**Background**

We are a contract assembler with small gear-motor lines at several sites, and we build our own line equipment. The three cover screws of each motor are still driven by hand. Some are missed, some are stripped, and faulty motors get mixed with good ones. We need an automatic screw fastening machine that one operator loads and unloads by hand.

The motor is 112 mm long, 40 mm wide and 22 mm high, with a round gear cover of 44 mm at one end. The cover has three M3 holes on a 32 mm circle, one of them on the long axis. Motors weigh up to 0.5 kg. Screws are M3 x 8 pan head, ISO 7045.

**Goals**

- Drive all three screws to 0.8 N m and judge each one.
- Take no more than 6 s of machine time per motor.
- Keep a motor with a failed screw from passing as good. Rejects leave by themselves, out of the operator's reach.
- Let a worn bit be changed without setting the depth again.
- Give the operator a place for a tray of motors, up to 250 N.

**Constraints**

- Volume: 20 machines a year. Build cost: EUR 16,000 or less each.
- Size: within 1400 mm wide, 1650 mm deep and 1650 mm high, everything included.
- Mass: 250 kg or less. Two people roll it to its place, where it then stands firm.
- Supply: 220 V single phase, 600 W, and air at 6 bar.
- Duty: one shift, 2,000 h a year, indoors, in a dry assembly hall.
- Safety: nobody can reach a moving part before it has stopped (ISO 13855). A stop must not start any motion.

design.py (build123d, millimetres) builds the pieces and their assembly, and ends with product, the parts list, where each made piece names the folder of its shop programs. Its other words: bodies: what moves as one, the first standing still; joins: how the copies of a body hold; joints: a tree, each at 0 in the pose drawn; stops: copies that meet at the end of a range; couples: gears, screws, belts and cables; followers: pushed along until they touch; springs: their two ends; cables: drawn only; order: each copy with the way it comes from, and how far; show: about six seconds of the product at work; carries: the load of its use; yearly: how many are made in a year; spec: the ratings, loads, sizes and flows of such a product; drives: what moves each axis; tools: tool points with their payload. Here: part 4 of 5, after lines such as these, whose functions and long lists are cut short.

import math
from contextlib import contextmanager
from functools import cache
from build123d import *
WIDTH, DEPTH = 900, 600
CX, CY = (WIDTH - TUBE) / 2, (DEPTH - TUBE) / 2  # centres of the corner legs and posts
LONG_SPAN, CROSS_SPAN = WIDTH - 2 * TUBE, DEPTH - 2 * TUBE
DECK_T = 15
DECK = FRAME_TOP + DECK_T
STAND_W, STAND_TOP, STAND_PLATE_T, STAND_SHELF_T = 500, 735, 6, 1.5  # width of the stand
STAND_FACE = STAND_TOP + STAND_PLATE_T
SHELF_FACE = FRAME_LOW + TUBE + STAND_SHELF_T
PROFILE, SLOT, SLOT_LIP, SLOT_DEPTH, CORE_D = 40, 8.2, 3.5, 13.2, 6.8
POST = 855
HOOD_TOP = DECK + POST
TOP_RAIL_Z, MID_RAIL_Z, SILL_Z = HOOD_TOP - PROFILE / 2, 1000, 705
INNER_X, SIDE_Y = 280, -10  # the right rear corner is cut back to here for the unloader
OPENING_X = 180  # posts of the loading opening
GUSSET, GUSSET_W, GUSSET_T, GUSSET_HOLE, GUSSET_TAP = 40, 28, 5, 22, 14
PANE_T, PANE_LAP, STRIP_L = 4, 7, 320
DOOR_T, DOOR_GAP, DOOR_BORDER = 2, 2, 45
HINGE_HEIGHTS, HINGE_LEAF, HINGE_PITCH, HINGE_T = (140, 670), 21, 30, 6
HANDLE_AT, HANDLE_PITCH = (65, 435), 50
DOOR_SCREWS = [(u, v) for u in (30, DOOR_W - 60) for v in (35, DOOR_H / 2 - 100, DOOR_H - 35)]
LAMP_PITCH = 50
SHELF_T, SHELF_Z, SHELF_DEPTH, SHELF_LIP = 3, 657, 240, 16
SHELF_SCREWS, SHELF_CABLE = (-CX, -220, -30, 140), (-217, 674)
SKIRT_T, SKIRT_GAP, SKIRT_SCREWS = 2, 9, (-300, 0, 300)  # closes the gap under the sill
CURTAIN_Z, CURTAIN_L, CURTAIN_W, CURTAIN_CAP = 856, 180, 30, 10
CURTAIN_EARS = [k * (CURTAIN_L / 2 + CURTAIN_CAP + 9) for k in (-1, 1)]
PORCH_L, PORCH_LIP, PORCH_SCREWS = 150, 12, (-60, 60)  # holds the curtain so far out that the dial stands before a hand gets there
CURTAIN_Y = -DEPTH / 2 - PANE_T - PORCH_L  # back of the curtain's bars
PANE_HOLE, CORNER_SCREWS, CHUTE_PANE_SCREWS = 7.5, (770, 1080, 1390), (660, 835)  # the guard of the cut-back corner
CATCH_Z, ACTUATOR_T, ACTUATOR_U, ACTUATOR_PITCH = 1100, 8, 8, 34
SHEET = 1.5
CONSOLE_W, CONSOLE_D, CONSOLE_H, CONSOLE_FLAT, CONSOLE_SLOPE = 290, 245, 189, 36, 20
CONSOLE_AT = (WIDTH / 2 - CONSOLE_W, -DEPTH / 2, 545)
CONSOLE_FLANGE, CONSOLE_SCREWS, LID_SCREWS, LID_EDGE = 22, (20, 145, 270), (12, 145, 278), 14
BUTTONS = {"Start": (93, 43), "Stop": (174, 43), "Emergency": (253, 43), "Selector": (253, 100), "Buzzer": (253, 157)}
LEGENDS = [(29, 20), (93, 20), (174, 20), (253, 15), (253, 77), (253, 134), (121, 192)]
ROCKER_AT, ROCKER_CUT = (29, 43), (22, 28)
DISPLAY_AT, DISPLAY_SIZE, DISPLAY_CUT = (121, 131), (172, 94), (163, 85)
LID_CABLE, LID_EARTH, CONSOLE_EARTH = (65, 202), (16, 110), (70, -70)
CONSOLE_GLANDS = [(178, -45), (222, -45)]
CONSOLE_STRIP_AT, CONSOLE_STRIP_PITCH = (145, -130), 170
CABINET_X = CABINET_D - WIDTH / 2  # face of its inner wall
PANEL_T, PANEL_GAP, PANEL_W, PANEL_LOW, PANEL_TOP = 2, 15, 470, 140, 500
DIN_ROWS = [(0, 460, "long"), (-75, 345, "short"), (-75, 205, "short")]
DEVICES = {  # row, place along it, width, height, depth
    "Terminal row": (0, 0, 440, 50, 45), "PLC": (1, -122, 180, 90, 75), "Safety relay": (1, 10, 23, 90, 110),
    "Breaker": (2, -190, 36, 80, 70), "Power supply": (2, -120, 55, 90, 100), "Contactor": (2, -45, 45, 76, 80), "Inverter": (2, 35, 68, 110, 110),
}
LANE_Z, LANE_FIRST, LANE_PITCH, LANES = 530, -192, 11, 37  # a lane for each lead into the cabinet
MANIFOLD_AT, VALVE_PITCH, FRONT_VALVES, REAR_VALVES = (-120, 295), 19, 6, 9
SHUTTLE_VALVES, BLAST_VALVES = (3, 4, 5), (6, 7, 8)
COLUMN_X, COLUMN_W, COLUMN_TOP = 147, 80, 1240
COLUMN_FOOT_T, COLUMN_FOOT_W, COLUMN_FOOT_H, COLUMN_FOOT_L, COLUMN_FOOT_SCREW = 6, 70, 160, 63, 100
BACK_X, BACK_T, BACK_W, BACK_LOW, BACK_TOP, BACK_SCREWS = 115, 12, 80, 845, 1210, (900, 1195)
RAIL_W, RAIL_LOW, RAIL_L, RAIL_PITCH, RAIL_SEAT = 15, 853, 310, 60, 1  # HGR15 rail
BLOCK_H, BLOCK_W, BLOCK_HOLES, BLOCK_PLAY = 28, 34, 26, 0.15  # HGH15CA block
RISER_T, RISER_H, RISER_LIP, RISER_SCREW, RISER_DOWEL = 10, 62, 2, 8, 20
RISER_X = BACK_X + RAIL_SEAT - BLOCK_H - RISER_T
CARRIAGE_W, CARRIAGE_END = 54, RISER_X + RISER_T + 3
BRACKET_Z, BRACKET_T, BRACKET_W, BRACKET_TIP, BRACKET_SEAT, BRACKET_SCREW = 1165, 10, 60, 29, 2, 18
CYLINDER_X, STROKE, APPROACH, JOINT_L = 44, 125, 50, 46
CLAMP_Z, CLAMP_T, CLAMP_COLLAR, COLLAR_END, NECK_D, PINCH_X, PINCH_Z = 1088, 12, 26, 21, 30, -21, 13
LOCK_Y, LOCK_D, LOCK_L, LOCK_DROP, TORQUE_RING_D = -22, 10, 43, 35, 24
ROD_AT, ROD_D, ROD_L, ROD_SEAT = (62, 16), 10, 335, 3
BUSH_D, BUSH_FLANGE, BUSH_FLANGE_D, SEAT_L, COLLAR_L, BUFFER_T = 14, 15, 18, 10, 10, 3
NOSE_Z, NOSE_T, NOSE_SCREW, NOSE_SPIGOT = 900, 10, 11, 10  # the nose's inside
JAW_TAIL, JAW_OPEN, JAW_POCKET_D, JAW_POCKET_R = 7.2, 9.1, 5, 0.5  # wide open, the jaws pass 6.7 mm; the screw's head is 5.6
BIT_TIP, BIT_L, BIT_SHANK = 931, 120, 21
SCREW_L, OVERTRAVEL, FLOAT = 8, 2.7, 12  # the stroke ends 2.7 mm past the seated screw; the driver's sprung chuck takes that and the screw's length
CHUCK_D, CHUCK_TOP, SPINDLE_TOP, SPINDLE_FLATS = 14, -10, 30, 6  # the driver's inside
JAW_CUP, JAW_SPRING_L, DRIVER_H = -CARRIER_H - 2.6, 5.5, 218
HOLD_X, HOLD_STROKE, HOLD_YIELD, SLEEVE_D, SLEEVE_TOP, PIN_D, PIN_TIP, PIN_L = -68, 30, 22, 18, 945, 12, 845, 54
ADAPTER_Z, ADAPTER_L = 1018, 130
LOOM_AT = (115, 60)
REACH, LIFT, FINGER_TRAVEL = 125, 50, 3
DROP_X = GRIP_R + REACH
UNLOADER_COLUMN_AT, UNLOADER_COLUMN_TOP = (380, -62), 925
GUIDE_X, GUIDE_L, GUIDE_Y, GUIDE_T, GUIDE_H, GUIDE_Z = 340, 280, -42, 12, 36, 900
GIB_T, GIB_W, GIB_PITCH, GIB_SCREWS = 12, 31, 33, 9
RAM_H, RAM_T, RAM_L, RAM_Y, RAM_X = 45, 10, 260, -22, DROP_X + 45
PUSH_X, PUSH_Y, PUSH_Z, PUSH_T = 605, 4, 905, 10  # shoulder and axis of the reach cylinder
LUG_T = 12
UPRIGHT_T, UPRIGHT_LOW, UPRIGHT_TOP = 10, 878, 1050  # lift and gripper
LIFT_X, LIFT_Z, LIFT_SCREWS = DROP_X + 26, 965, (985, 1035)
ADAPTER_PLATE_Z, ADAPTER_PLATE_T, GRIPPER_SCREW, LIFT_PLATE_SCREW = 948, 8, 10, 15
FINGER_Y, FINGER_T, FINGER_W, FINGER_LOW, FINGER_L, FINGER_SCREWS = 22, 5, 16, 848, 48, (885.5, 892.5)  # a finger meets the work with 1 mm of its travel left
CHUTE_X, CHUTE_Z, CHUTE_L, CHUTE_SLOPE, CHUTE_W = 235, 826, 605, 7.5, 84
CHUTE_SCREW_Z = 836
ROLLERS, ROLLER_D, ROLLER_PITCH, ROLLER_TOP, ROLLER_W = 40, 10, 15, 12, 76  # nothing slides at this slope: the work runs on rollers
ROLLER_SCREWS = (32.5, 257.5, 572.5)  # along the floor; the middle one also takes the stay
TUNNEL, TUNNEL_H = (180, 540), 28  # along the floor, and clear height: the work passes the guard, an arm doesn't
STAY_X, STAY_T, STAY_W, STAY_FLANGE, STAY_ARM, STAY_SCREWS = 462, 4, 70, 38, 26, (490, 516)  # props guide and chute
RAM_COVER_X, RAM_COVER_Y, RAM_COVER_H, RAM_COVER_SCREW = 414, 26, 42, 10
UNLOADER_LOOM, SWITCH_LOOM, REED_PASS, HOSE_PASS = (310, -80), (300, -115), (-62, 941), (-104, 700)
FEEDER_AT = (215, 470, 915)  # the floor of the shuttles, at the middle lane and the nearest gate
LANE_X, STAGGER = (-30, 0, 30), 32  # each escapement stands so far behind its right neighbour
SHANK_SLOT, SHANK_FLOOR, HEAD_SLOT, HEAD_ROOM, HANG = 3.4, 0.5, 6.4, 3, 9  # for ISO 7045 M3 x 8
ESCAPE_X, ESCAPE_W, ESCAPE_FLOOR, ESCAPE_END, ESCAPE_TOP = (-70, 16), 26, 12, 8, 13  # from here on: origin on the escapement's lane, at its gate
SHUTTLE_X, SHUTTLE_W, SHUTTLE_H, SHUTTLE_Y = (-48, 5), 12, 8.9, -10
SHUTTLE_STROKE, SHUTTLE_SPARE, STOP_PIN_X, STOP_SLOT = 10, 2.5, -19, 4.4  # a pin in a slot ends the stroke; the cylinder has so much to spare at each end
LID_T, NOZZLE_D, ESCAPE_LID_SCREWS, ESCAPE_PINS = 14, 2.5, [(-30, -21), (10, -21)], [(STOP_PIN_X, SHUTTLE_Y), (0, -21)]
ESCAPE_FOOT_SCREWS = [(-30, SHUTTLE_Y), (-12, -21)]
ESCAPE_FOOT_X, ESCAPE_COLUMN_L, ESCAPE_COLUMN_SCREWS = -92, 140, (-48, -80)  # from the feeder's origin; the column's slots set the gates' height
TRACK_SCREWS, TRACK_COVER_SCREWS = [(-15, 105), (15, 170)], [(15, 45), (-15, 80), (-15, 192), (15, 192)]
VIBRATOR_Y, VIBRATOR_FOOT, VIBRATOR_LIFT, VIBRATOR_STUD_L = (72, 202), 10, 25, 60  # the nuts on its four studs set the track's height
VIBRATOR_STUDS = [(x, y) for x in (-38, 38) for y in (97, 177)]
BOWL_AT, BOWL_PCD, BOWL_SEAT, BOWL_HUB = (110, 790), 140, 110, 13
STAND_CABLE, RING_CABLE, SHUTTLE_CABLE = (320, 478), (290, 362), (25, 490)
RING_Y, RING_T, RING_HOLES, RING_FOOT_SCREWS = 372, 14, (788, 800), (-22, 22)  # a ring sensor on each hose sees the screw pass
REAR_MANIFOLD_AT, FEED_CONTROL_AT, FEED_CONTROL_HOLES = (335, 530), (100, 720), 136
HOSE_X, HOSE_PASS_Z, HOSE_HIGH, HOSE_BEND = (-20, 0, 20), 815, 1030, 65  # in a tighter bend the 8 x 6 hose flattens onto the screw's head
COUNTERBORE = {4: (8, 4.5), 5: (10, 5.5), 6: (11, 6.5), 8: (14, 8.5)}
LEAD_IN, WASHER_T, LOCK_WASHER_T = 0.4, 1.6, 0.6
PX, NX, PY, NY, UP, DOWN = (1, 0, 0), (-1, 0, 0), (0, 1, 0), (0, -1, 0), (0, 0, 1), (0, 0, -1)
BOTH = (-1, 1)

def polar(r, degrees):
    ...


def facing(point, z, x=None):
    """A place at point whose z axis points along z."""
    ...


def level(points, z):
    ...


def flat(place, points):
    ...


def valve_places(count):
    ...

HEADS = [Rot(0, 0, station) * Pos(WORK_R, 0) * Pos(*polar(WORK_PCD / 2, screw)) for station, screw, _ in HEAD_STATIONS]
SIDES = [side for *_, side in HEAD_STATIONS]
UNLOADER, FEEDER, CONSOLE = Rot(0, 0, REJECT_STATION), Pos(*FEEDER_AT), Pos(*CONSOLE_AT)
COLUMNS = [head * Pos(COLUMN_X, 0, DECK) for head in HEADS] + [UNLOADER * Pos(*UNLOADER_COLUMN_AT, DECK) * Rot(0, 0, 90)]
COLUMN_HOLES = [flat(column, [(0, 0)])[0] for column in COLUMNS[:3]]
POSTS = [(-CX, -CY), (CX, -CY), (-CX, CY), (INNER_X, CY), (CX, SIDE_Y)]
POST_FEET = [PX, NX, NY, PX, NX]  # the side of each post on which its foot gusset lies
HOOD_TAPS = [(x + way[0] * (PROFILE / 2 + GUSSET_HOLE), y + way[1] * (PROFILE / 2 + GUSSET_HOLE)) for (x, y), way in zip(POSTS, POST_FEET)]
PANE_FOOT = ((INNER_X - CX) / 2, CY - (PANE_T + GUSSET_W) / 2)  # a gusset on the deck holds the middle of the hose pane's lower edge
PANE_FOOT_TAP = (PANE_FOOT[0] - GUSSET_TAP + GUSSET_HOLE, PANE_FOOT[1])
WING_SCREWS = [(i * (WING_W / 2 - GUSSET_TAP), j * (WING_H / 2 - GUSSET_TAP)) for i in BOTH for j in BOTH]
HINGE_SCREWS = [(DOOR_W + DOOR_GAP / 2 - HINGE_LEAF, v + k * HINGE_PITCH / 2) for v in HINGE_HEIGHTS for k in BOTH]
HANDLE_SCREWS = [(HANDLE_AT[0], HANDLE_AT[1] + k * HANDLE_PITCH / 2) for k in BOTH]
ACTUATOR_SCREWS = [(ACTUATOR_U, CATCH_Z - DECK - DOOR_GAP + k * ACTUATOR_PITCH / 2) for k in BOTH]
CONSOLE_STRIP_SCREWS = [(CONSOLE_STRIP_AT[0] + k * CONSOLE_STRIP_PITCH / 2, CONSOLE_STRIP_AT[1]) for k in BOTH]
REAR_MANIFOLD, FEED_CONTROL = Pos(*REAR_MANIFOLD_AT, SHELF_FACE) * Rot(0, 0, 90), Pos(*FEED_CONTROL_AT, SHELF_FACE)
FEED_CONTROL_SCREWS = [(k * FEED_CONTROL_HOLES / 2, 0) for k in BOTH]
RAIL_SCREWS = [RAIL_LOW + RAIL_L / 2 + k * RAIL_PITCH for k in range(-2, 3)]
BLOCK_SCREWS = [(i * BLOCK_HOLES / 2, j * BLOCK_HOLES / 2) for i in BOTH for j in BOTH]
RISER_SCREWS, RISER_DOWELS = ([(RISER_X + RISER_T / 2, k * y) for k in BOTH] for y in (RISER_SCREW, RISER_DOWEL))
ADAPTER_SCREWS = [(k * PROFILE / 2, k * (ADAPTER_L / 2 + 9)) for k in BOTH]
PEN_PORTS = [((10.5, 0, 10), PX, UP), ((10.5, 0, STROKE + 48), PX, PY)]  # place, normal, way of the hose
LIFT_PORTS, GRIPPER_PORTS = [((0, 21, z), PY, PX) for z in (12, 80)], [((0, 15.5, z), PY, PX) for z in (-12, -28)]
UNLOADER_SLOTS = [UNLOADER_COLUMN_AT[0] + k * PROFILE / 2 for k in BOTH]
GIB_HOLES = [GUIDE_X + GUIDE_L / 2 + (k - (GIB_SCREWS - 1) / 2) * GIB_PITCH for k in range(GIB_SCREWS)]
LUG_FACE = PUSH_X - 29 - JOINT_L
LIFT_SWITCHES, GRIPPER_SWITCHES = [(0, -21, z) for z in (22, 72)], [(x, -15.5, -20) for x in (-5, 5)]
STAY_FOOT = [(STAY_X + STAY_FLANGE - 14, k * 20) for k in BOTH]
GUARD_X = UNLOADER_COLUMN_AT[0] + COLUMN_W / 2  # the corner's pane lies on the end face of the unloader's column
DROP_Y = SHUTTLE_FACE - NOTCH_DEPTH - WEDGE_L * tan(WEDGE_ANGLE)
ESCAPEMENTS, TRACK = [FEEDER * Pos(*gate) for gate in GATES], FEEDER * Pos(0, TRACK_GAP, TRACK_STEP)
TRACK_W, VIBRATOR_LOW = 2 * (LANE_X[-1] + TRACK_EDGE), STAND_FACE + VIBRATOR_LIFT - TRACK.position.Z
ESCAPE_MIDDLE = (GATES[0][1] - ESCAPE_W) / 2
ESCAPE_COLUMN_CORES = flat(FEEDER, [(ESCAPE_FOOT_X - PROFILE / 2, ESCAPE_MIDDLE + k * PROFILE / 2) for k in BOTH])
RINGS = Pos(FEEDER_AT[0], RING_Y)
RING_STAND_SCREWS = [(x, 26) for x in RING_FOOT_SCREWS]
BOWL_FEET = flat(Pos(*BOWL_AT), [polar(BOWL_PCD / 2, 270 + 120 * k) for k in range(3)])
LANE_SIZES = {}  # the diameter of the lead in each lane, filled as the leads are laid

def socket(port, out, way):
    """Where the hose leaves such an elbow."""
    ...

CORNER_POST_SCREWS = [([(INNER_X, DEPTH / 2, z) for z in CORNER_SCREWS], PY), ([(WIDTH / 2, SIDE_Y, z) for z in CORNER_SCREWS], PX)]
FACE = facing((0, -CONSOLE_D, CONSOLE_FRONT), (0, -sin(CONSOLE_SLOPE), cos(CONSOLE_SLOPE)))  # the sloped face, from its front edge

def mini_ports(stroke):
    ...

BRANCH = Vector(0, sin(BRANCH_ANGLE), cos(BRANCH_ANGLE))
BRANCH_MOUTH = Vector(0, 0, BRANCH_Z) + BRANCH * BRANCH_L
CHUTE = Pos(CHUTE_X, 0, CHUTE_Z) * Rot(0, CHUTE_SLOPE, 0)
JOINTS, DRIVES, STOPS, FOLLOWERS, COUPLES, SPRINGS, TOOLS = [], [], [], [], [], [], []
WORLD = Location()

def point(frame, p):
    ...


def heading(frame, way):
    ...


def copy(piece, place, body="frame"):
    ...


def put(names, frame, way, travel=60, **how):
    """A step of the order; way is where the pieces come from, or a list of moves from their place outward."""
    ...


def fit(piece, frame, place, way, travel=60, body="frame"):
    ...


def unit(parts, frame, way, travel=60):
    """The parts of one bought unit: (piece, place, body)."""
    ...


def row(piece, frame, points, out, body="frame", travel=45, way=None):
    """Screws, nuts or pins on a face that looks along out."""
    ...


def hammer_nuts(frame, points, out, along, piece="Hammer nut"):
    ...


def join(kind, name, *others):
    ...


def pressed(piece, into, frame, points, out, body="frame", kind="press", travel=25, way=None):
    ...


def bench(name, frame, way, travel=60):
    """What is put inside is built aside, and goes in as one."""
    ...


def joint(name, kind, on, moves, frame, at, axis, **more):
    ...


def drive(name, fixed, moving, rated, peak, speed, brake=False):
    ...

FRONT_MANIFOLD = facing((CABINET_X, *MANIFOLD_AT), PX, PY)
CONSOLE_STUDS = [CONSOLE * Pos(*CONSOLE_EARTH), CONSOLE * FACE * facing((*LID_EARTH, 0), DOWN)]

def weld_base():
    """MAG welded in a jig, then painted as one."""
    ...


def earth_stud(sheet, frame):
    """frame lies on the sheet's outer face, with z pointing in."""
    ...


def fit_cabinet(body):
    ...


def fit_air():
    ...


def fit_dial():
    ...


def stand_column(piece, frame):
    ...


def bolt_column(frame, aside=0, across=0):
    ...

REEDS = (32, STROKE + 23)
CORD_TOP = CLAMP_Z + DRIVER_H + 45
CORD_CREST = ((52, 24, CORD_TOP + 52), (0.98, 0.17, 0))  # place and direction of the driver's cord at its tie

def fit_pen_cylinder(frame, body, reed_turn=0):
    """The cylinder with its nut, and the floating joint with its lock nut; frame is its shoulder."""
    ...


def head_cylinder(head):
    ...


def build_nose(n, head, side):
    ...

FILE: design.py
def build_head(n, head, side):
    carriage, nose, spindle, floating = f"head {n}", f"nose {n}", f"spindle {n}", f"chuck {n}"
    back = head * facing((BACK_X, 0, 0), NX, UP)
    rail = back * Pos(0, 0, -RAIL_SEAT)
    stand_column("Column", COLUMNS[n - 1])
    hammer_nuts(back, [(z, k * PROFILE / 2, -BACK_T) for z in BACK_SCREWS for k in BOTH], UP, PX)
    with bench(f"back plate {n}", head, NX):
        fit("Back plate", back, Pos(), DOWN)
        fit("Guide rail", rail, Pos(), UP)
        row("Cap screw M4x20", rail, [(z, 0, 9.7) for z in RAIL_SCREWS], UP)
        with bench(f"top bracket {n}", head, NX):
            bracket = fit("Top bracket", head, Pos(0, 0, BRACKET_Z), UP)
            join("press", fit("Rod bush", head, Pos(*ROD_AT, BRACKET_Z), DOWN, 20), bracket)
        row("Cap screw M5x16", back, [(BRACKET_Z + BRACKET_T / 2, k * BRACKET_SCREW, COUNTERBORE[5][1] - BACK_T) for k in BOTH], DOWN)
    row("Cap screw M6x16", back, [(z, k * PROFILE / 2, -COUNTERBORE[6][1]) for z in BACK_SCREWS for k in BOTH], UP)
    cylinder, rod = fit_pen_cylinder(head_cylinder(head), carriage)

    def slide_on(plate_top, body):
        z = plate_top + RISER_H / 2
        fit("Guide block", rail, Pos(z, 0), [(RAIL_LOW - 35 - z, 0, 0), (0, 0, 60)], body=body)
        with bench(f"riser of {body}", rail, [(0, 0, RISER_LIP + 1), (0, 100, 0)]):
            riser = fit("Riser", rail, Pos(z, 0, BLOCK_H), UP, body=body)
            pressed("Dowel 5x16", riser, head, level(RISER_DOWELS, plate_top + 8), DOWN, body)
        row("Cap screw M4x10", rail * Pos(z, 0), level(BLOCK_SCREWS, BLOCK_H + RISER_T - COUNTERBORE[4][1]), UP, body, 15)

    slide_on(CLAMP_Z + CLAMP_T, carriage)
    plate = head * Pos(0, 0, CLAMP_Z)
    clamp = fit("Driver clamp", plate, Pos(), [(0, 0, -30), (-120, 0, 0)], body=carriage)
    row("Cap screw M5x20", plate, level(RISER_SCREWS, 0), DOWN, carriage, 25)
    fit("Lock post", plate, Pos(0, LOCK_Y), DOWN, body=carriage)
    row("Cap screw M4x35", plate, [(0, LOCK_Y, CLAMP_COLLAR)], UP, carriage)
    parts = [("Driver body", Pos(), carriage), ("Driver sleeve", Pos(0, 0, DRIVER_H), carriage), ("Torque ring", Pos(), carriage)]
    parts += [("Driver spindle", Pos(), spindle), ("Driver spring", Pos(0, 0, CHUCK_TOP), spindle), ("Driver chuck", Pos(), floating)]
    driver, _, _, shaft, cushion, chuck = unit(parts, plate, UP, 100)
    row("Cap screw M5x25", plate, [(PINCH_X, CARRIAGE_W / 2 - 12, PINCH_Z)], PY, carriage)
    join("clamp", clamp, driver)
    row("Thumb screw", plate, [(0, -TORQUE_RING_D / 2 - 30, -LOCK_DROP)], NY, carriage, 20)
    bit = fit("Bit", head, Pos(0, 0, BIT_TIP), DOWN, 30, floating)
    join("magnet", bit, chuck)
    put([copy("Cord tie", head * facing(*CORD_CREST), carriage)], head, UP, in_place="tied")
    slide_on(NOSE_Z + NOSE_T, nose)
    with bench(f"nose {n}", head, [(0, 0, -125), (-200, 0, 0)]):
        build_nose(n, head, side)
    row("Cap screw M5x20", head, level(RISER_SCREWS, NOSE_Z), DOWN, nose, 25)
    seat_top = NOSE_Z + NOSE_T + SEAT_L
    fit("Spring seat", head, Pos(*ROD_AT, NOSE_Z + NOSE_T), PY, 30, nose)
    spring = fit("Nose spring", head, Pos(*ROD_AT, seat_top), PY, 30, nose)
    collars = [Pos(*ROD_AT, z + BUFFER_T) * Rot(0, 0, 90) for z in (CLAMP_Z + CLAMP_T, BRACKET_Z + BRACKET_T + APPROACH)]

    def slip_on(k, way):
        """A collar with its buffer, which keeps the nose's knock under 300 N."""
        with bench(f"collar {n}.{k + 1}", head, way, 30):
            collar = fit("Shaft collar", head, collars[k], UP, body=nose)
            buffer = fit("Buffer", head, collars[k] * Pos(0, 0, -BUFFER_T), DOWN, body=nose)
            join("glue", buffer, collar)
        return buffer

    lift_buffer = slip_on(0, PY)
    fit("Link rod", head, Pos(*ROD_AT, NOSE_Z + NOSE_T - ROD_SEAT), UP, 320, nose)
    row("Cap screw M6x16", head, [(*ROD_AT, NOSE_Z)], DOWN, nose, 25)
    stop_buffer = slip_on(1, [(0, 0, 20), (0, 40, 0)])
    for collar in collars:
        row("Set screw M5x6", head * collar, [(ROD_D / 2 + 6, 0, COLLAR_L / 2)], PX, nose, 15)
    outer = head * facing((COLUMN_X + PROFILE / 2, 0, ADAPTER_Z), PX, PY)
    hammer_nuts(outer, level(ADAPTER_SCREWS, 0), UP, PY)
    fit("Power unit", outer, Pos(), UP)
    row("Button screw M6x12", outer, level(ADAPTER_SCREWS, 3), UP)

    yielding = {f"hold-down {n}": HOLD_YIELD, f"jaw {n}a": JAW_OPEN, f"jaw {n}b": JAW_OPEN}
    joint(carriage, "slide", "frame", carriage, head, (RISER_X + RISER_T + 20, 0, CLAMP_Z + 37), DOWN, range=[0, STROKE], after=yielding)
    joint(nose, "slide", "frame", nose, head, (RISER_X + RISER_T + 20, 0, NOSE_Z + 35), DOWN, range=[0, APPROACH])
    joint(spindle, "hinge", carriage, spindle, head, (0, 0, CLAMP_Z - 30), DOWN)
    joint(floating, "slide", spindle, floating, head, (0, 0, CLAMP_Z + CHUCK_TOP - FLOAT / 2), UP, range=[0, FLOAT], holds_by="load")  # the bit presses on the screw with 44 to 58 N, whatever the cylinder pushes with
    SPRINGS.append({"copy": cushion, "from": [floating, point(plate, (0, 0, CHUCK_TOP))], "to": [spindle, point(plate, (0, 0, SPINDLE_TOP))]})
    FOLLOWERS.append({"joint": nose, "between": [lift_buffer, clamp], "toward": 1})
    STOPS.append({"joint": nose, "at": APPROACH, "between": [stop_buffer, bracket]})
    SPRINGS.append({"copy": spring, "from": [nose, point(head, (*ROD_AT, seat_top))], "to": [carriage, point(head, (*ROD_AT, CLAMP_Z))]})
    drive(carriage, cylinder, rod, 103, 120, 250)  # bore 16 at 6 bar, pulling and pushing
    drive(spindle, driver, shaft, 0.45, 2, 6000)  # 55 W at 1000 rpm; the clutch trips at up to 2 N m, and is set to 0.8 for M3
    TOOLS.append({"on": bit, "at": point(head, (0, 0, BIT_TIP)), "payload_kg": 0.01})


PUSHER = UNLOADER * facing((PUSH_X, PUSH_Y, PUSH_Z), PX, DOWN)
LIFTER, GRIPPER = UNLOADER * Pos(LIFT_X, 0, LIFT_Z), UNLOADER * Pos(DROP_X, 0, ADAPTER_PLATE_Z)

def build_unloader():
    guide = UNLOADER * Pos(0, GUIDE_Y, GUIDE_Z)
    stand_column("Unloader column", COLUMNS[3])
    hammer_nuts(guide, [(x, 0, 0) for x in UNLOADER_SLOTS], PY, UP)
    with bench("guide", UNLOADER, PY):
        fit("Guide plate", guide, Pos(), UP)
        for side in BOTH:
            fit("Gib", guide, Pos(GUIDE_X + GUIDE_L / 2, 0, side * GUIDE_H / 2) * Rot(0, 90 + 90 * side, 0), (0, 0, side))
            row("Cap screw M5x20", guide, [(x, GUIDE_T / 2, side * (GUIDE_H / 2 + GIB_T)) for x in GIB_HOLES], (0, 0, side))
        fit("Push bracket", guide, facing((PUSH_X, GUIDE_T, 0), PX, PY), PY)
        row("Cap screw M5x20", guide, [(PUSH_X - PUSH_T / 2, 0, k * 9) for k in BOTH], NY)
    row("Cap screw M6x16", guide, [(x, GUIDE_T - COUNTERBORE[6][1], 0) for x in UNLOADER_SLOTS], PY)
    cylinder, rod = fit_pen_cylinder(PUSHER, "ram", 90)
    ram = UNLOADER * Pos(0, RAM_Y, GUIDE_Z)
    with bench("ram", UNLOADER, NX, 280):
        fit("Ram", ram, Pos(), UP, body="ram")
        fit("Ram lug", ram, facing((LUG_FACE, RAM_T / 2, 0), PX, PY), PY, body="ram")
        row("Cap screw M4x12", ram, [(LUG_FACE - LUG_T / 2, COUNTERBORE[4][1] - RAM_T / 2, k * 8) for k in BOTH], NY, "ram")
    fit("Ram cover", UNLOADER, Pos(0, 0, GUIDE_Z), PY)
    row("Cap screw M4x8", UNLOADER, [(PUSH_X - PUSH_T / 2, RAM_COVER_Y + SHEET, GUIDE_Z + k * RAM_COVER_SCREW) for k in BOTH], PY)
    fit("Upright", UNLOADER, facing((RAM_X, 0, 0), PX, PY), NX, body="ram")
    row("Cap screw M5x12", ram, [(RAM_X - UPRIGHT_T + COUNTERBORE[5][1], 0, k * 12) for k in BOTH], NX, "ram")
    lift, rods, *_ = unit([("Lift cylinder", Pos(), "ram"), ("Lift rods", Pos(), "lift")] + [("Lift switch", facing(p, NY), "ram") for p in LIFT_SWITCHES], LIFTER, NX)
    row("Cap screw M4x25", LIFTER, [(-9, 0, z - LIFT_Z) for z in LIFT_SCREWS], NX, "ram")
    halves = [Rot(0, 0, 0), Rot(0, 0, 180)]
    with bench("gripper", UNLOADER, DOWN, 30):
        switches = [("Gripper switch", facing(p, NY), "lift") for p in GRIPPER_SWITCHES]
        gripper, _, _, *jaws = unit([("Gripper body", Pos(), "lift"), *switches] + [("Gripper jaw", half, f"finger {k + 1}") for k, half in enumerate(halves)], GRIPPER, DOWN)
        for k, half in enumerate(halves):
            side = UNLOADER * Pos(DROP_X, 0) * half * facing((0, FINGER_Y, 0), PY, NX)
            fit("Finger", side, Pos(), UP, body=f"finger {k + 1}")
            row("Cap screw M3x12", side, [(0, z, FINGER_T) for z in FINGER_SCREWS], UP, f"finger {k + 1}")
            joint(f"finger {k + 1}", "slide", "lift", f"finger {k + 1}", GRIPPER * half, (0, 17, -45), NY, range=[0, FINGER_TRAVEL])
        fit("Gripper plate", GRIPPER, Pos(), UP, body="lift")
        row("Cap screw M4x16", GRIPPER, [(0, k * GRIPPER_SCREW, ADAPTER_PLATE_T) for k in BOTH], UP, "lift")
    row("Cap screw M4x16", GRIPPER, [(LIFT_X - DROP_X, k * LIFT_PLATE_SCREW, 0) for k in BOTH], DOWN, "lift", 20)
    hammer_nuts(UNLOADER, [(x, GUIDE_Y, CHUTE_SCREW_Z) for x in UNLOADER_SLOTS], PY, UP)
    chute = UNLOADER * CHUTE
    with bench("chute", UNLOADER, [(0, 3, 0), (0, 0, -25), (0, 120, 0)]):
        join("weld", fit("Chute", chute, Pos(), UP), fit("Chute roof", chute, Pos(0, 0, SHEET + ROLLER_TOP + TUNNEL_H), UP))  # TIG
        fit("Roller track", chute, Pos(0, 0, SHEET), PX, CHUTE_L)
        row("Button screw M4x8", chute, [(x, 0, 0) for x in ROLLER_SCREWS[::2]], DOWN)
    row("Button screw M6x12", UNLOADER, [(x, GUIDE_Y + SHEET, CHUTE_SCREW_Z) for x in UNLOADER_SLOTS], PY, travel=20)
    fit("Stay", UNLOADER, Pos(), NY, 100)
    row("Cap screw M6x12", UNLOADER, [(x, GUIDE_Y - STAY_T, GUIDE_Z) for x in STAY_SCREWS], NY)
    row("Button screw M4x12", chute, [(ROLLER_SCREWS[1], 0, -STAY_T)], DOWN)
    joint("reach", "slide", "frame", "ram", ram, (GUIDE_X + GUIDE_L / 2, 0, 0), NX, range=[0, REACH])
    joint("lift", "slide", "ram", "lift", LIFTER, (0, 0, 20), DOWN, range=[0, LIFT], after={"reach": REACH})
    drive("reach", cylinder, rod, 103, 120, 300)
    drive("lift", lift, rods, 60, 94, 200)
    for k, jaw in enumerate(jaws):
        drive(f"finger {k + 1}", gripper, jaw, 39, 47, 30)
    TOOLS.append({"on": gripper, "at": point(UNLOADER, (DROP_X, 0, FINGER_LOW + 7)), "payload_kg": 0.5})


SHUTTLE_CYLINDER, BLAST = facing((ESCAPE_X[0], SHUTTLE_Y, SHUTTLE_H / 2), NX, UP), Pos(0, DROP_Y, HANG + LID_T)
SHUTTLE_ROD_STROKE, HEAD_LANES = SHUTTLE_STROKE + 2 * SHUTTLE_SPARE, (1, 0, 2)


def build_escapement(n, frame):
    """Head n's own: it sends a screw only when that head has used its last."""
    shuttle = f"shuttle {n}"
    body = fit("Escapement body", frame, Pos(), UP)
    pin, _ = pressed("Dowel 4x20", body, frame, level(ESCAPE_PINS, HANG - 16), UP)
    slide = fit("Shuttle", frame, Pos(), UP, body=shuttle)
    row("Nut M4", frame, [(SHUTTLE_X[0], SHUTTLE_Y, SHUTTLE_H / 2)], NX, shuttle, way=UP)  # locks the rod
    cylinder, rod = unit([("Shuttle cylinder", Pos(), "frame"), ("Shuttle rod", Pos(0, 0, -SHUTTLE_SPARE), shuttle)], frame * SHUTTLE_CYLINDER, UP)
    fit("Escapement lid", frame, Pos(0, 0, HANG), UP)
    row("Cap screw M4x20", frame, level(ESCAPE_LID_SCREWS, HANG + LID_T), UP)
    fit("Blast fitting", frame, BLAST * Rot(0, 0, -90), UP)
    row("Feed fitting", frame, [(0, DROP_Y, -ESCAPE_FLOOR)], DOWN)
    joint(f"escapement {n}", "slide", "frame", shuttle, frame, (STOP_PIN_X, SHUTTLE_Y, SHUTTLE_H / 2), PX, range=[0, SHUTTLE_STROKE])
    STOPS.extend({"joint": f"escapement {n}", "at": at, "between": [slide, pin]} for at in (0, SHUTTLE_STROKE))
    drive(f"escapement {n}", cylinder, rod, 39, 47, 100)


def fit_feeder():
    pressed("Cable bush", "Stand top-1", WORLD, level([STAND_CABLE, RING_CABLE, SHUTTLE_CABLE], STAND_FACE), UP)
    fit("Escapement column", WORLD, facing((FEEDER_AT[0] + ESCAPE_FOOT_X - PROFILE / 2, FEEDER_AT[1] + ESCAPE_MIDDLE, STAND_FACE + ESCAPE_COLUMN_L), DOWN), UP)
    row("Cap screw M8x20", WORLD, level(ESCAPE_COLUMN_CORES, STAND_TOP), DOWN, travel=120)
    slots = [(ESCAPE_FOOT_X, ESCAPE_MIDDLE + k * PROFILE / 2, z) for k in BOTH for z in ESCAPE_COLUMN_SCREWS]
    hammer_nuts(FEEDER, slots, PX, UP)
    with bench("escapements", WORLD, PX):
        fit("Escapement foot", FEEDER, Pos(), UP)
        for n, k in enumerate(HEAD_LANES, 1):
            with bench(f"escapement {n}", WORLD, UP):
                build_escapement(n, ESCAPEMENTS[k])
            row("Cap screw M5x12", ESCAPEMENTS[k], level(ESCAPE_FOOT_SCREWS, -ESCAPE_FLOOR - COLUMN_FOOT_T), DOWN)
    row("Cap screw M6x16", FEEDER, [(x + COLUMN_FOOT_T, y, z) for x, y, z in slots], PX)
    stand, foot_top = VIBRATOR_LOW - VIBRATOR_LIFT, VIBRATOR_LOW + VIBRATOR_FOOT
    row("Vibrator stud", TRACK, level(VIBRATOR_STUDS, stand - STAND_PLATE_T - 2 + VIBRATOR_STUD_L), UP)
    row("Nut M8", TRACK, level(VIBRATOR_STUDS, stand), UP, travel=70)
    row("Nut M8", TRACK, level(VIBRATOR_STUDS, VIBRATOR_LOW), DOWN, way=UP)
    fit("Linear vibrator", TRACK, Pos(), UP)
    row("Washer M8", TRACK, level(VIBRATOR_STUDS, foot_top), UP)
    row("Nut M8", TRACK, level(VIBRATOR_STUDS, foot_top + WASHER_T), UP)
    fit("Track", TRACK, Pos(), UP)
    row("Cap screw M4x20", TRACK, level(TRACK_SCREWS, HANG + HEAD_ROOM - COUNTERBORE[4][1]), UP)
    fit("Track cover", TRACK, Pos(0, 0, HANG + HEAD_ROOM), UP)
    row("Cap screw M4x8", TRACK, level(TRACK_COVER_SCREWS, HANG + HEAD_ROOM + SHEET), UP)
    unit([("Bowl drive", Pos(), "frame"), ("Bowl", Pos(), "frame")], Pos(*BOWL_AT, STAND_FACE), UP, 200)
    row("Cap screw M8x25", WORLD, [(*BOWL_AT, STAND_FACE + BOWL_SEAT + BOWL_HUB)], UP, travel=90)
    row("Cap screw M6x12", WORLD, level(BOWL_FEET, STAND_TOP), DOWN, travel=120)
    fit("Ring bracket", RINGS, Pos(), UP)
    row("Cap screw M6x12", RINGS, level(RING_STAND_SCREWS, STAND_FACE + COLUMN_FOOT_T), UP)
    put([copy("Ring sensor", RINGS * Pos(x, 0)) for x in LANE_X], RINGS, UP)
    row("Cap screw M4x20", RINGS, [(x, -RING_T, z) for x in LANE_X for z in RING_HOLES], NY)
    fit("Feeder controller", FEED_CONTROL, Pos(), UP)
    row("Cap screw M4x8", FEED_CONTROL, level(FEED_CONTROL_SCREWS, 2), UP)


def gusset(corner, a, b, on_deck=False):
    """A corner bracket whose legs run along a and b."""
    frame = facing(corner, b, a)
    if not on_deck:
        hammer_nuts(frame, [(GUSSET_HOLE, 0, 0)], UP, PX)
    hammer_nuts(frame, [(0, 0, GUSSET_HOLE)], PX, UP)
    fit("Gusset", frame, Pos(), (1, 0, 1), 20)
    if not on_deck:
        row("Cap screw M6x16", frame, [(GUSSET_HOLE, 0, GUSSET_T)], UP, travel=60)
    row("Cap screw M6x16", frame, [(GUSSET_T, 0, GUSSET_HOLE)], PX, travel=60)


def glaze(piece, middle, along, width, heights, posts):
    """A pane that slides up between two posts, in its strips."""
    frame = facing(middle, Vector(along).cross(Vector(UP)), along)
    strips = []
    for z in heights:
        strips += [copy("Glazing strip", frame * facing((k * width / 2, z - middle[2], 0), PY, (-k, 0, 0))) for k in BOTH]
        put(strips[-2:], WORLD, DOWN, z + STRIP_L - DECK + 5)
        for strip, k in zip(strips[-2:], posts):
            join("clamp", strip, f"Post-{k + 1}")
    join("clamp", fit(piece, frame, Pos(), NY, POST), *strips)


def build_hood():
    """Built from the top down, so that the panes slide in after the gussets above them are tight."""
    h, under_top, under_mid, on_sill, on_mid = PROFILE / 2, HOOD_TOP - PROFILE, MID_RAIL_Z - PROFILE / 2, SILL_Z + PROFILE / 2, MID_RAIL_Z + PROFILE / 2
    post = lambda k, way: fit("Post", WORLD, Pos(*POSTS[k], DECK), way)
    rail = lambda piece, start, along, way, travel=60: fit(piece, WORLD, facing(start, along), way, travel)
    post(0, UP)
    rail("Front rail", (h - CX, -CY, TOP_RAIL_Z), PX, PX)
    gusset((h - CX, -CY, under_top), PX, DOWN)
    post(1, PX)
    gusset((CX - h, -CY, under_top), NX, DOWN)
    rail("Depth rail", (-CX, h - CY, TOP_RAIL_Z), PY, UP)
    gusset((-CX, h - CY, under_top), PY, DOWN)
    post(2, PY)
    gusset((-CX, CY - h, under_top), NY, DOWN)
    rail("Rear rail", (h - CX, CY, TOP_RAIL_Z), PX, UP)
    gusset((h - CX, CY, under_top), PX, DOWN)
    post(3, PX)
    gusset((INNER_X - h, CY, under_top), NX, DOWN)
    rail("Depth rail", (INNER_X, h - CY, TOP_RAIL_Z), PY, UP)
    gusset((INNER_X, CY - h, under_top), NY, DOWN)
    gusset((INNER_X + h, h - CY, TOP_RAIL_Z), PX, PY)
    rail("Notch rail", (INNER_X + h, SIDE_Y, TOP_RAIL_Z), PX, UP)
    gusset((INNER_X + h, SIDE_Y - h, TOP_RAIL_Z), PX, NY)
    post(4, PX)
    gusset((CX - h, SIDE_Y, under_top), NX, DOWN)
    rail("Side rail", (CX, h - CY, TOP_RAIL_Z), PY, UP)
    gusset((CX, h - CY, under_top), PY, DOWN)
    gusset((CX, SIDE_Y - h, under_top), NY, DOWN)
    rear_middle, rear_width = (INNER_X - CX) / 2, CX + INNER_X - PROFILE
    glaze("Front pane", (0, -CY, on_mid), PX, LONG_SPAN, [on_mid], (0, 1))
    glaze("Rear pane", (rear_middle, CY, on_mid), PX, rear_width, [on_mid], (2, 3))
    glaze("Side pane", (CX, (SIDE_Y - CY) / 2, DECK), PY, CY + SIDE_Y - PROFILE, [on_mid, DECK + PROFILE], (1, 4))
    rail("Rear rail", (h - CX, CY, MID_RAIL_Z), PX, DOWN, 420)
    gusset((h - CX, CY, under_mid), PX, DOWN)
    gusset((INNER_X - h, CY, under_mid), NX, DOWN)
    glaze("Hose pane", (rear_middle, CY, DECK), PX, rear_width, [DECK], (2, 3))
    rail("Front rail", (h - CX, -CY, MID_RAIL_Z), PX, DOWN, 420)
    for k in BOTH:
        gusset((k * (CX - h), -CY, under_mid), (-k, 0, 0), DOWN)
        rail("Opening post", (k * OPENING_X, -CY, on_sill), UP, NY)
        gusset((k * (OPENING_X + h), -CY, under_mid), (k, 0, 0), DOWN)
    rail("Front rail", (h - CX, -CY, SILL_Z), PX, NY)
    for k in BOTH:
        for x, way in ((CX - h, -k), (OPENING_X + h, k), (OPENING_X - h, -k)):
            gusset((k * x, -CY, on_sill), (way, 0, 0), UP)
    for (x, y), way in zip(POSTS, POST_FEET):
        gusset((x + way[0] * h, y + way[1] * h, DECK), way, UP, on_deck=True)
    for k in BOTH:
        wing = facing((k * (CX + OPENING_X) / 2, -CY - GUSSET_W / 2, (MID_RAIL_Z + SILL_Z) / 2), NY)
        fit("Wing pane", wing, Pos(), UP)
        row("Button screw M4x8", wing, level(WING_SCREWS, PANE_T), UP)
    behind = facing((0, h - CY, 0), NY)
    hammer_nuts(behind, [(x, SILL_Z, 0) for x in SKIRT_SCREWS], DOWN, PX)
    skirt = fit("Skirt", behind, Pos(), DOWN)
    row("Button screw M6x12", behind, [(x, SILL_Z, -SKIRT_T) for x in SKIRT_SCREWS], DOWN)
    pressed("Small grommet", skirt, behind, [(*SHELF_CABLE, -SKIRT_T)], DOWN, kind="snap")


DOOR = facing((-WIDTH / 2, DOOR_GAP - CROSS_SPAN / 2, DECK + DOOR_GAP), PX, PY)
CATCH = facing((-CX, -CROSS_SPAN / 2, CATCH_Z), PY, PX)
CLIPS = [(x, CROSS_SPAN / 2, TOP_RAIL_Z) for x in (-36, -253)]


def guard_corner():
    on_column = [(GUARD_X, UNLOADER_COLUMN_AT[1], z) for z in CHUTE_PANE_SCREWS]
    hammer_nuts(UNLOADER, on_column, PX, UP)
    for points, out in CORNER_POST_SCREWS:
        hammer_nuts(WORLD, points, out, UP)
    fit("Corner pane", UNLOADER, Pos(), UP, POST + 10)
    for points, out in CORNER_POST_SCREWS:
        row("Pane washer", WORLD, [Vector(p) + Vector(out) * PANE_T for p in points], out)
        row("Button screw M6x16", WORLD, [Vector(p) + Vector(out) * (PANE_T + WASHER_T) for p in points], out)
    fit("Chute pane", UNLOADER, facing((GUARD_X + PANE_T, 0, 0), PX, PY), NY, 110)
    row("Pane washer", UNLOADER, [(x + 2 * PANE_T, y, z) for x, y, z in on_column], PX, travel=10)
    row("Button screw M6x20", UNLOADER, [(x + 2 * PANE_T + WASHER_T, y, z) for x, y, z in on_column], PX, travel=22)


def close_hood():
    for tap, way_out in zip(HOOD_TAPS, ([(0, -120, 0)], [(0, -120, 0)], [(-120, 0, 0)], [(0, 700, 0)], [(0, 35, 0), (150, 0, 0)])):
        row("Cap screw M6x16", WORLD, level([tap], DECK + GUSSET_T), UP, way=[(0, 0, 45), *way_out])
    row("Button screw M4x8", WORLD, [(PANE_FOOT[0], CY + PANE_T / 2, DECK + GUSSET_TAP)], PY)
    guard_corner()
    join("clamp", "Rear rail-1", *hammer_nuts(WORLD, CLIPS, NY, PX, "Cable clip"))
    with bench("roof", WORLD, UP, 150):
        fit("Roof", WORLD, Pos(0, 0, HOOD_TOP), UP)
        fit("Lamp holder", WORLD, Pos(0, 0, HOOD_TOP), DOWN)
        row("Button screw M4x12", WORLD, [(k * LAMP_PITCH / 2, 0, HOOD_TOP + PANE_T) for k in BOTH], UP)
        fit("Bulb", WORLD, Pos(0, 0, HOOD_TOP - 38), DOWN)
    row("Washer M8", WORLD, level(POSTS, HOOD_TOP + PANE_T), UP)
    row("Button screw M8x20", WORLD, level(POSTS, HOOD_TOP + PANE_T + WASHER_T), UP)
    hammer_nuts(CATCH, [(0, k * 15, 0) for k in BOTH], UP, PY)
    catch = fit("Door catch", CATCH, Pos(), NX)
    row("Cap screw M6x16", CATCH, [(0, k * 15, 5) for k in BOTH], UP, way=[(0, 0, 60), (-120, 0, 0)])
    pins = [(-WIDTH / 2 - HINGE_T, (CROSS_SPAN - DOOR_GAP) / 2, DECK + DOOR_GAP + v) for v in HINGE_HEIGHTS]
    on_post = [(z + k * HINGE_PITCH / 2) for *_, z in pins for k in BOTH]
    hammer_nuts(WORLD, [(-WIDTH / 2, CY, z) for z in on_post], NX, UP)
    with bench("door", WORLD, NX):
        fit("Door frame", DOOR, Pos(), UP, body="door")
        actuator = fit("Door actuator", DOOR, Pos(ACTUATOR_U, CATCH_Z - DECK - DOOR_GAP, DOOR_T), UP, body="door")
        row("Button screw M4x8", DOOR, level(ACTUATOR_SCREWS, 0), DOWN, "door")
        fit("Door pane", DOOR, Pos(), UP, body="door")
        row("Button screw M4x12", DOOR, level(DOOR_SCREWS, 0), DOWN, "door")
        row("Nut M4", DOOR, level(DOOR_SCREWS, DOOR_T + PANE_T), UP, "door")
        fit("Door handle", DOOR, facing((*HANDLE_AT, DOOR_T), DOWN), DOWN, body="door")
        row("Button screw M4x12", DOOR, level(HANDLE_SCREWS, DOOR_T + PANE_T), UP, "door")
        for pin in pins:
            fixed, moving = unit([("Hinge leaf", Pos(*pin), "frame"), ("Hinge wing", Pos(*pin), "door")], WORLD, NX)
        row("Sunk screw M6x16", DOOR, level(HINGE_SCREWS, -HINGE_T), DOWN, "door")
        row("Nut M6", DOOR, level(HINGE_SCREWS, DOOR_T), UP, "door")
    row("Sunk screw M6x16", WORLD, [(-WIDTH / 2 - HINGE_T, CY, z) for z in on_post], NX)
    joint("door", "hinge", "frame", "door", WORLD, pins[0], DOWN, range=[0, 180], holds_by="hand")  # when shut, the catch's magnet holds it
    STOPS.extend([{"joint": "door", "at": 0, "between": [actuator, catch]}, {"joint": "door", "at": 180, "between": [moving, fixed]}])


def fit_front():
    """The buttons, the rocker and the selector are bought, and drawn without their travel"""
    front = -DEPTH / 2
    for x in (*SHELF_SCREWS, *(CONSOLE_AT[0] + x for x in CONSOLE_SCREWS)):
        hammer_nuts(WORLD, [(x, front, SILL_Z)], NY, UP if abs(x) == CX else PX)
    shelf = fit("Shelf", WORLD, Pos(0, front), NY)
    row("Button screw M6x12", WORLD, [(x, front - SHELF_T, SILL_Z) for x in SHELF_SCREWS], NY)
    pressed("Shelf grommet", shelf, WORLD, [(SHELF_CABLE[0], front - SHELF_T, SHELF_CABLE[1])], NY, kind="snap")
    face = CONSOLE * FACE
    with bench("console", WORLD, NY):
        body = fit("Console body", CONSOLE, Pos(), UP)
        join("weld", body, *[fit("Console side", CONSOLE, facing((x, 0, 0), PX, PY), way) for x, way in ((0, NX), (CONSOLE_W - SHEET, PX))])  # TIG
        pressed("Clinch nut M4", body, CONSOLE, [(x, -LID_EDGE, CONSOLE_H - 2 * SHEET) for x in LID_SCREWS], DOWN, travel=50)
        pressed("Clinch nut M4", body, face, [(x, LID_EDGE, -2 * SHEET) for x in LID_SCREWS], DOWN, travel=50)
        row("Cable gland", CONSOLE, level(CONSOLE_GLANDS, 0), DOWN, travel=15)
        row("Thin nut M16", CONSOLE, level(CONSOLE_GLANDS, SHEET), UP, travel=200)
        earth_stud(body, CONSOLE_STUDS[0])
        fit("Console terminals", CONSOLE, Pos(*CONSOLE_STRIP_AT, SHEET), UP, 200)
        row("Cap screw M4x10", CONSOLE, level(CONSOLE_STRIP_SCREWS, SHEET + 4), UP)
        row("Nut M4", CONSOLE, level(CONSOLE_STRIP_SCREWS, 0), DOWN)
    row("Button screw M6x12", CONSOLE, [(x, -SHEET, SILL_Z - CONSOLE_AT[2]) for x in CONSOLE_SCREWS], NY)
    with bench("console lid", face, UP):
        lid = fit("Console lid", CONSOLE, Pos(), UP)
        earth_stud(lid, CONSOLE_STUDS[1])
        join("clamp", lid, unit([("Text display", Pos(), "frame"), ("Display glass", Pos(), "frame")], face * Pos(*DISPLAY_AT), UP)[0])  # by the four clamps that come with it, which aren't drawn
        join("snap", lid, unit([("Rocker body", Pos(), "frame"), ("Rocker", Pos(), "frame")], face * Pos(*ROCKER_AT), UP)[0])
        fit("Emergency label", face, Pos(*BUTTONS["Emergency"]), UP)
        for name in ("Start", "Stop", "Emergency", "Selector"):
            unit([(f"{name} bezel", Pos(), "frame"), (f"{name} knob", Pos(), "frame")], face * Pos(*BUTTONS[name], name == "Emergency"), UP)
        fit("Buzzer lamp", face, Pos(*BUTTONS["Buzzer"]), UP)
        row("Ring nut", face, level(BUTTONS.values(), -SHEET), DOWN)
        pressed("Legend plate", lid, face, level(LEGENDS, 0), UP, kind="glue")
        pressed("Small grommet", lid, face, [(*LID_CABLE, 0)], UP, kind="snap")
    row("Button screw M4x8", face, [(x, LID_EDGE, 0) for x in LID_SCREWS], UP)
    row("Button screw M4x8", CONSOLE, [(x, -LID_EDGE, CONSOLE_H) for x in LID_SCREWS], UP)
    hammer_nuts(WORLD, [(k * OPENING_X, front, CURTAIN_Z + z) for k in BOTH for z in PORCH_SCREWS], NY, UP)
    fit("Opening pane", WORLD, facing((0, front, 0), NY), NY)
    porch = Pos(0, front - PANE_T, CURTAIN_Z)
    with bench("porch", WORLD, NY):
        left = fit("Porch side", porch, Pos(-OPENING_X, 0), NX)
        plates = [fit("Porch plate", porch, Rot(0, turn, 0), PX) for turn in (0, 180)]
        right = fit("Porch side", porch, Pos(OPENING_X, 0) * Rot(0, 180, 0), PX)
        join("weld", left, *plates)  # TIG
        join("weld", right, *plates)
    row("Button screw M6x16", porch, [(k * OPENING_X, -SHEET, z) for k in BOTH for z in PORCH_SCREWS], NY, travel=PORCH_L + 30)
    for k in BOTH:
        bar = Pos(k * OPENING_X, CURTAIN_Y, CURTAIN_Z) * Rot(0, 90 + 90 * k, 0)
        caps = [("Curtain cap", Rot(0, turn, 0) * Pos(0, 0, CURTAIN_L / 2), "frame") for turn in (0, 180)]
        unit([("Curtain bar", Pos(), "frame"), ("Curtain window", Pos(), "frame"), *caps], bar, NY)
        row("Button screw M6x12", bar, [(0, -3, z) for z in CURTAIN_EARS], NY)
        row("Nut M6", bar, [(0, SHEET, z) for z in CURTAIN_EARS], PY, way=[(0, 15, 0), (-60, 0, 0)])


fit_cabinet(weld_base())
fit_air()
fit_dial()
for number, (head_frame, loom_side) in enumerate(zip(HEADS, SIDES), 1):
    with bench(f"station {number}", WORLD, UP, 300):
        build_head(number, head_frame, loom_side)
    bolt_column(COLUMNS[number - 1], across=200 * loom_side)
with bench("unloader", WORLD, UP, 300):
    build_unloader()
bolt_column(COLUMNS[3], 200)
row("Cap screw M6x16", UNLOADER, level(STAY_FOOT, DECK + STAY_T), UP)
fit_feeder()
fit("Gusset", WORLD, Pos(*PANE_FOOT, DECK) * Pos(-GUSSET_TAP, 0), UP)
row("Cap screw M6x16", WORLD, level([PANE_FOOT_TAP], DECK + GUSSET_T), UP)
with bench("hood", WORLD, UP, 900):
    build_hood()
close_hood()
fit_front()


# ================================================================ leads and hoses
CABLES = []
BLACK, GREY, BLUE, CLEAR_HOSE, EARTH = "black rubber", "#c8c8c4 plastic", "#1670d0 plastic", "clear", "#7fb02a plastic"


def via(frame, *points):
    return [Vector(point(frame, p)) for p in points]


def run(body, corners, radius):
    """Points and directions along straight lines whose corners are rounded."""
    corners = [Vector(c) for c in corners]
    ways = [(b - a).normalized() for a, b in zip(corners, corners[1:])]
    marks = [(corners[0], ways[0])]
    for corner, a, b in zip(corners[1:], ways, ways[1:]):
        back = radius * math.tan(math.radians(a.get_angle(b)) / 2)
        marks += [(corner - a * back, a), (corner + b * back, b)] if back > 1 else []
    marks.append((corners[-1], ways[-1]))
    marks = [m for m, after in zip(marks, marks[1:]) if (after[0] - m[0]).dot(m[1]) > 0.5] + marks[-1:]
    return [[body, [round(v, 2) for v in p], [round(v, 4) for v in way]] for p, way in marks]


def hang(points, first, last):
    """Points and directions of a length that hangs free; first and last are its directions at the ends."""
    points = [Vector(p) for p in points]
    ways = [Vector(first), *((b - a).normalized() + (c - b).normalized() for a, b, c in zip(points, points[1:], points[2:])), Vector(last)]
    return [["frame", [round(v, 2) for v in p], [round(v, 4) for v in way.normalized()]] for p, way in zip(points, ways)]


def lay(d, finish, corners=(), moving=(), start=()):
    """A lead through corners on the frame; moving: the body and corners of its moving end; start: a free length before them."""
    loose = run(*moving, 3.6 * d) if moving else list(start)
    CABLES.append({"d": d, "finish": finish, "through": loose + (run("frame", corners, 3.6 * d) if corners else [])})


def lane(k, d, above):
    """From under the deck along its own lane, through the entry strip, to the terminal row."""
    LANE_SIZES[k] = d
    y, inside = LANE_FIRST + k * LANE_PITCH, CABINET_X - PANEL_GAP - PANEL_T - 22
    return [(above.X, above.Y, LANE_Z), (above.X, y, LANE_Z), (inside, y, LANE_Z), (inside, y, DIN_ROWS[0][1] + DEVICES["Terminal row"][3] / 2)]


def to_valve(manifold, k, port, above, height):
    """Down from above to that height, then to one port of a valve."""
    x = valve_places(FRONT_VALVES if manifold is FRONT_MANIFOLD else REAR_VALVES)[k]
    end, off = via(manifold, (x, 8 * port, 56), (x, 8 * port, 88 - 6 * port if manifold is FRONT_MANIFOLD else 130))
    return [(above.X, above.Y, height), *([(off.X, off.Y, height)] if manifold is FRONT_MANIFOLD else []), off, end]


def wire_head(n, head, side, valves, lanes):
    carriage, nose, cylinder, top, deck = f"head {n}", f"nose {n}", head_cylinder(head), COLUMN_TOP, DECK - DECK_T
    outer = COLUMN_X + PROFILE / 2 + 20
    over_cabinet = COLUMN_HOLES[n - 1][0] < CABINET_X + 20
    arch = [[carriage, point(head, p), heading(head, way)] for p, way in (((0, 0, CLAMP_Z + DRIVER_H - 12), UP), ((0, 0, CORD_TOP), UP), CORD_CREST)]
    lay(6, BLACK, via(head, (outer, 0, top - 40), (outer, 0, ADAPTER_Z + ADAPTER_L / 2 + 38)), start=arch)  # driver's cord
    for k, port in zip(BOTH, PEN_PORTS):  # cylinder's hoses, down the column's hollow
        mouth = via(cylinder, socket(*port))[0]
        bend = [] if k > 0 else [(mouth.X, mouth.Y, top + 92)]
        inside = via(head, (COLUMN_X, 4 * k, mouth.Z if k > 0 else top + 92), (COLUMN_X, 4 * k, top))
        lay(6, BLUE, [(inside[1].X, inside[1].Y, top - 20), *to_valve(FRONT_MANIFOLD, valves[0], k, inside[1], 573 if over_cabinet else 500)], start=run("frame", [mouth, *bend, *inside], 48))
    for k, z in zip(BOTH, REEDS):  # reed switches
        z += BRACKET_Z + BRACKET_T
        way = via(head, (CYLINDER_X + 12.5, 0, z - 11 * k), (CYLINDER_X + 12.5, 0, top + 42 + 6 * k), (COLUMN_X + 8 * k, 0, top + 42 + 6 * k))
        aside = Vector(CABINET_X + 40 + 3 * k, way[-1].Y, 573)
        lay(3, BLACK, way + ([(way[-1].X, way[-1].Y, 573), aside] + lane(lanes[k + 1], 3, aside) if over_cabinet else lane(lanes[k + 1], 3, way[-1])))
    x, y = LOOM_AT[0], side * LOOM_AT[1]
    way = via(head, (outer, 0, ADAPTER_Z - ADAPTER_L / 2 - 38), (outer, 0, 870), (outer - 15, y, 815), (x + 4.5, y, 745))
    lay(6, BLACK, way + lane(lanes[1], 6, way[-1]))  # power unit's mains
    way = via(head, (outer - 3, side * 30, ADAPTER_Z - 40), (outer - 3, y + side * 5, ADAPTER_Z - 40), (x, y + side * 5.5, 860))
    lay(4, GREY, way + lane(lanes[3], 4, way[-1]))  # start and torque-reached signals
    for k, port, (dx, dy) in zip(BOTH, mini_ports(HOLD_STROKE), ((-5, 1.5), (-2, -5))):  # hold-down's hoses
        mouth = socket(*port)
        own = (HOLD_X + side * mouth.X, side * mouth.Y, SLEEVE_TOP + mouth.Z)
        down = via(head, (x + dx, y + side * dy, 830))[0]
        lay(4, BLUE, [down, *to_valve(FRONT_MANIFOLD, valves[1], k, down, 490)], (nose, via(head, own, (own[0], side * 72, own[2]), (own[0] + 25, side * 72, own[2] - 8))))
    mouth = Vector(0, 0, NOSE_Z + NOSE_T) + BRANCH_MOUTH + BRANCH * 20
    k, (turn_y, riding) = HEAD_LANES[n - 1], ((-190, 4), (-30, 4), (46, 3))[n - 1]  # where it turns to the rear, and the marks that go with the nose
    (drop_x, drop_y), x = flat(ESCAPEMENTS[k], [(0, DROP_Y)])[0], HOSE_X[k]
    way = via(head, mouth, mouth + BRANCH * ((HOSE_HIGH - mouth.Z) / BRANCH.Z)) + [(x, turn_y, HOSE_HIGH), (x, 215 - x, HOSE_HIGH), (drop_x, 215, HOSE_PASS_Z)]
    marks = run("frame", way + [(drop_x, drop_y, HOSE_PASS_Z), (drop_x, drop_y, FEEDER_AT[2] - ESCAPE_FLOOR - 20)], HOSE_BEND)
    lay(8, CLEAR_HOSE, start=[[nose, *mark[1:]] for mark in marks[:riding]] + marks[4:])  # feed hose; it flexes in its second bend

def wire_unloader():
    spots = [(UNLOADER_LOOM[0] + x, UNLOADER_LOOM[1] + y) for x, y in (polar(r, a) for r, a in ((5.5, 330), (5.5, 260), (6.3, 30), (6.3, 75), (6.3, 120), (6.3, 165), (6.8, 207), (0, 0)))]
    for k, port, (x, y) in zip(BOTH, PEN_PORTS, spots):  # reach cylinder
        mouth, near = via(PUSHER, socket(*port), socket(*port) + Vector(port[2]) * 32)
        sweep = via(UNLOADER, (650, -62, 845)) if k < 0 else via(UNLOADER, (700, 30, 866), (590, -62, 842))
        pass_y, pass_z = HOSE_PASS[0] - 4 * k, HOSE_PASS[1]
        way = via(UNLOADER, (460, pass_y, pass_z), (x + 45, pass_y, pass_z), (x, y, pass_z), (x, y, 660))
        lay(6, BLUE, [mouth, near, *sweep, *way, *to_valve(REAR_MANIFOLD, 0, k, way[-1], 470)])
    for valve, body, frame, ports in ((1, "ram", LIFTER, LIFT_PORTS), (2, "lift", GRIPPER, GRIPPER_PORTS)):
        for k, port in zip(BOTH, ports):
            x, y = spots[2 * valve + (k > 0)]
            mouth, near = via(frame, socket(*port), socket(*port) + Vector(30 + 30 * (valve - 1) - 7 * k * (3 - 2 * valve), 0, 0))
            down = via(UNLOADER, (x, y, 980))[0]
            lay(4, BLUE, [down, *to_valve(REAR_MANIFOLD, valve, k, down, 470)], (body, [mouth, near, (near.X, near.Y, 1100)]))
    for k, z, (x, y) in zip((0, 1), REEDS, spots[6:]):  # reach cylinder's reed switches
        pass_y, over = REED_PASS[0], REED_PASS[1] - 2 + 4 * k
        way = via(UNLOADER, (PUSH_X + z - 11, PUSH_Y, PUSH_Z + 12.5), (PUSH_X + z - 24, PUSH_Y, PUSH_Z + 12.5), (PUSH_X + z - 45, PUSH_Y, over), (GUARD_X + 40, pass_y, over), (GUIDE_X, pass_y, over), (x, y, over))
        lay(3, BLACK, way + lane(30 + k, 3, way[-1]))
    switches = [("ram", LIFTER, p) for p in LIFT_SWITCHES] + [("lift", GRIPPER, p) for p in GRIPPER_SWITCHES]
    for k, (body, frame, (x, y, z)) in enumerate(switches):  # lift up and down; gripper open and shut on a motor
        start, near = via(frame, (x, y - 4, z), (x, y - 25 + 5 * (k == 1), z))
        down = via(UNLOADER * Pos(*SWITCH_LOOM), (*polar(4, 45 + 90 * k), 1060))[0]
        lay(3, BLACK, [down, *lane(4 + k, 3, down)], (body, [start, near, (near.X, near.Y, 1100)]))


def wire_feeder():
    x, y = STAND_CABLE
    for k, frame in enumerate(ESCAPEMENTS):
        for j, port in zip(BOTH, mini_ports(SHUTTLE_ROD_STROKE)):
            mouth, over = via(frame * SHUTTLE_CYLINDER, socket(*port))[0], FEEDER_AT[2] + 60 + 10 * k + 2.5 * j
            down = Vector(*SHUTTLE_CABLE, over) + Vector(*polar(5.5, 120 * k + 30 * j))
            lay(4, BLUE, [mouth, (mouth.X, mouth.Y + 16, mouth.Z), (mouth.X, mouth.Y + 16, over), down, *to_valve(REAR_MANIFOLD, SHUTTLE_VALVES[k], j, down, 470)])
        mouth, over = via(frame * BLAST, (0, 0, 20))[0], FEEDER_AT[2] + 90 - 8 * k
        down = Vector(x, y, over) + Vector(*polar(5.5, 320 - 72 * k))
        lay(6, BLUE, [mouth, (mouth.X, mouth.Y, over), down, *to_valve(REAR_MANIFOLD, BLAST_VALVES[k], 1, down, 470)])  # blast
    for k, start in zip(BOTH, ((BOWL_AT[0] + 92, BOWL_AT[1], 785), (FEEDER_AT[0] + 24, FEEDER_AT[1] + 138, 800))):  # the two vibrators
        at, box = flat(Pos(x, y), [polar(5.5, 68 - 36 * k)])[0], (FEED_CONTROL_AT[0] + 20 * k, FEED_CONTROL_AT[1])
        lay(5, BLACK, [start, (at[0], *start[1:]), (*at, start[2]), (*at, 600), (*box, 330), (*box, SHELF_FACE + 110)])
    for k, lane_x in enumerate(LANE_X):  # ring sensors
        start = via(RINGS, (lane_x, -RING_T / 2, RING_HOLES[0] - 8))[0]
        down = Vector(RING_CABLE[0] + 4 * (1 - k), RING_CABLE[1], 758 + 4 * k)
        lay(3, BLACK, [start, (start.X, start.Y, down.Z), down, *lane(33 + k, 3, down)])
    for dx, d, finish, k in ((0, 6, BLACK, 27), (20, 4, GREY, 0)):  # the controller's mains, and its run signal
        up = Vector(FEED_CONTROL_AT[0] + dx, 60, 180)
        lay(d, finish, [(up.X, FEED_CONTROL_AT[1] - 35, up.Z), up, *lane(k, d, up)])
    start = via(REAR_MANIFOLD, (valve_places(REAR_VALVES)[0] - 10, 64, 21))[0]
    up = Vector(start.X, 50, start.Z)
    lay(8, GREY, [start, up, *lane(28, 8, up)])
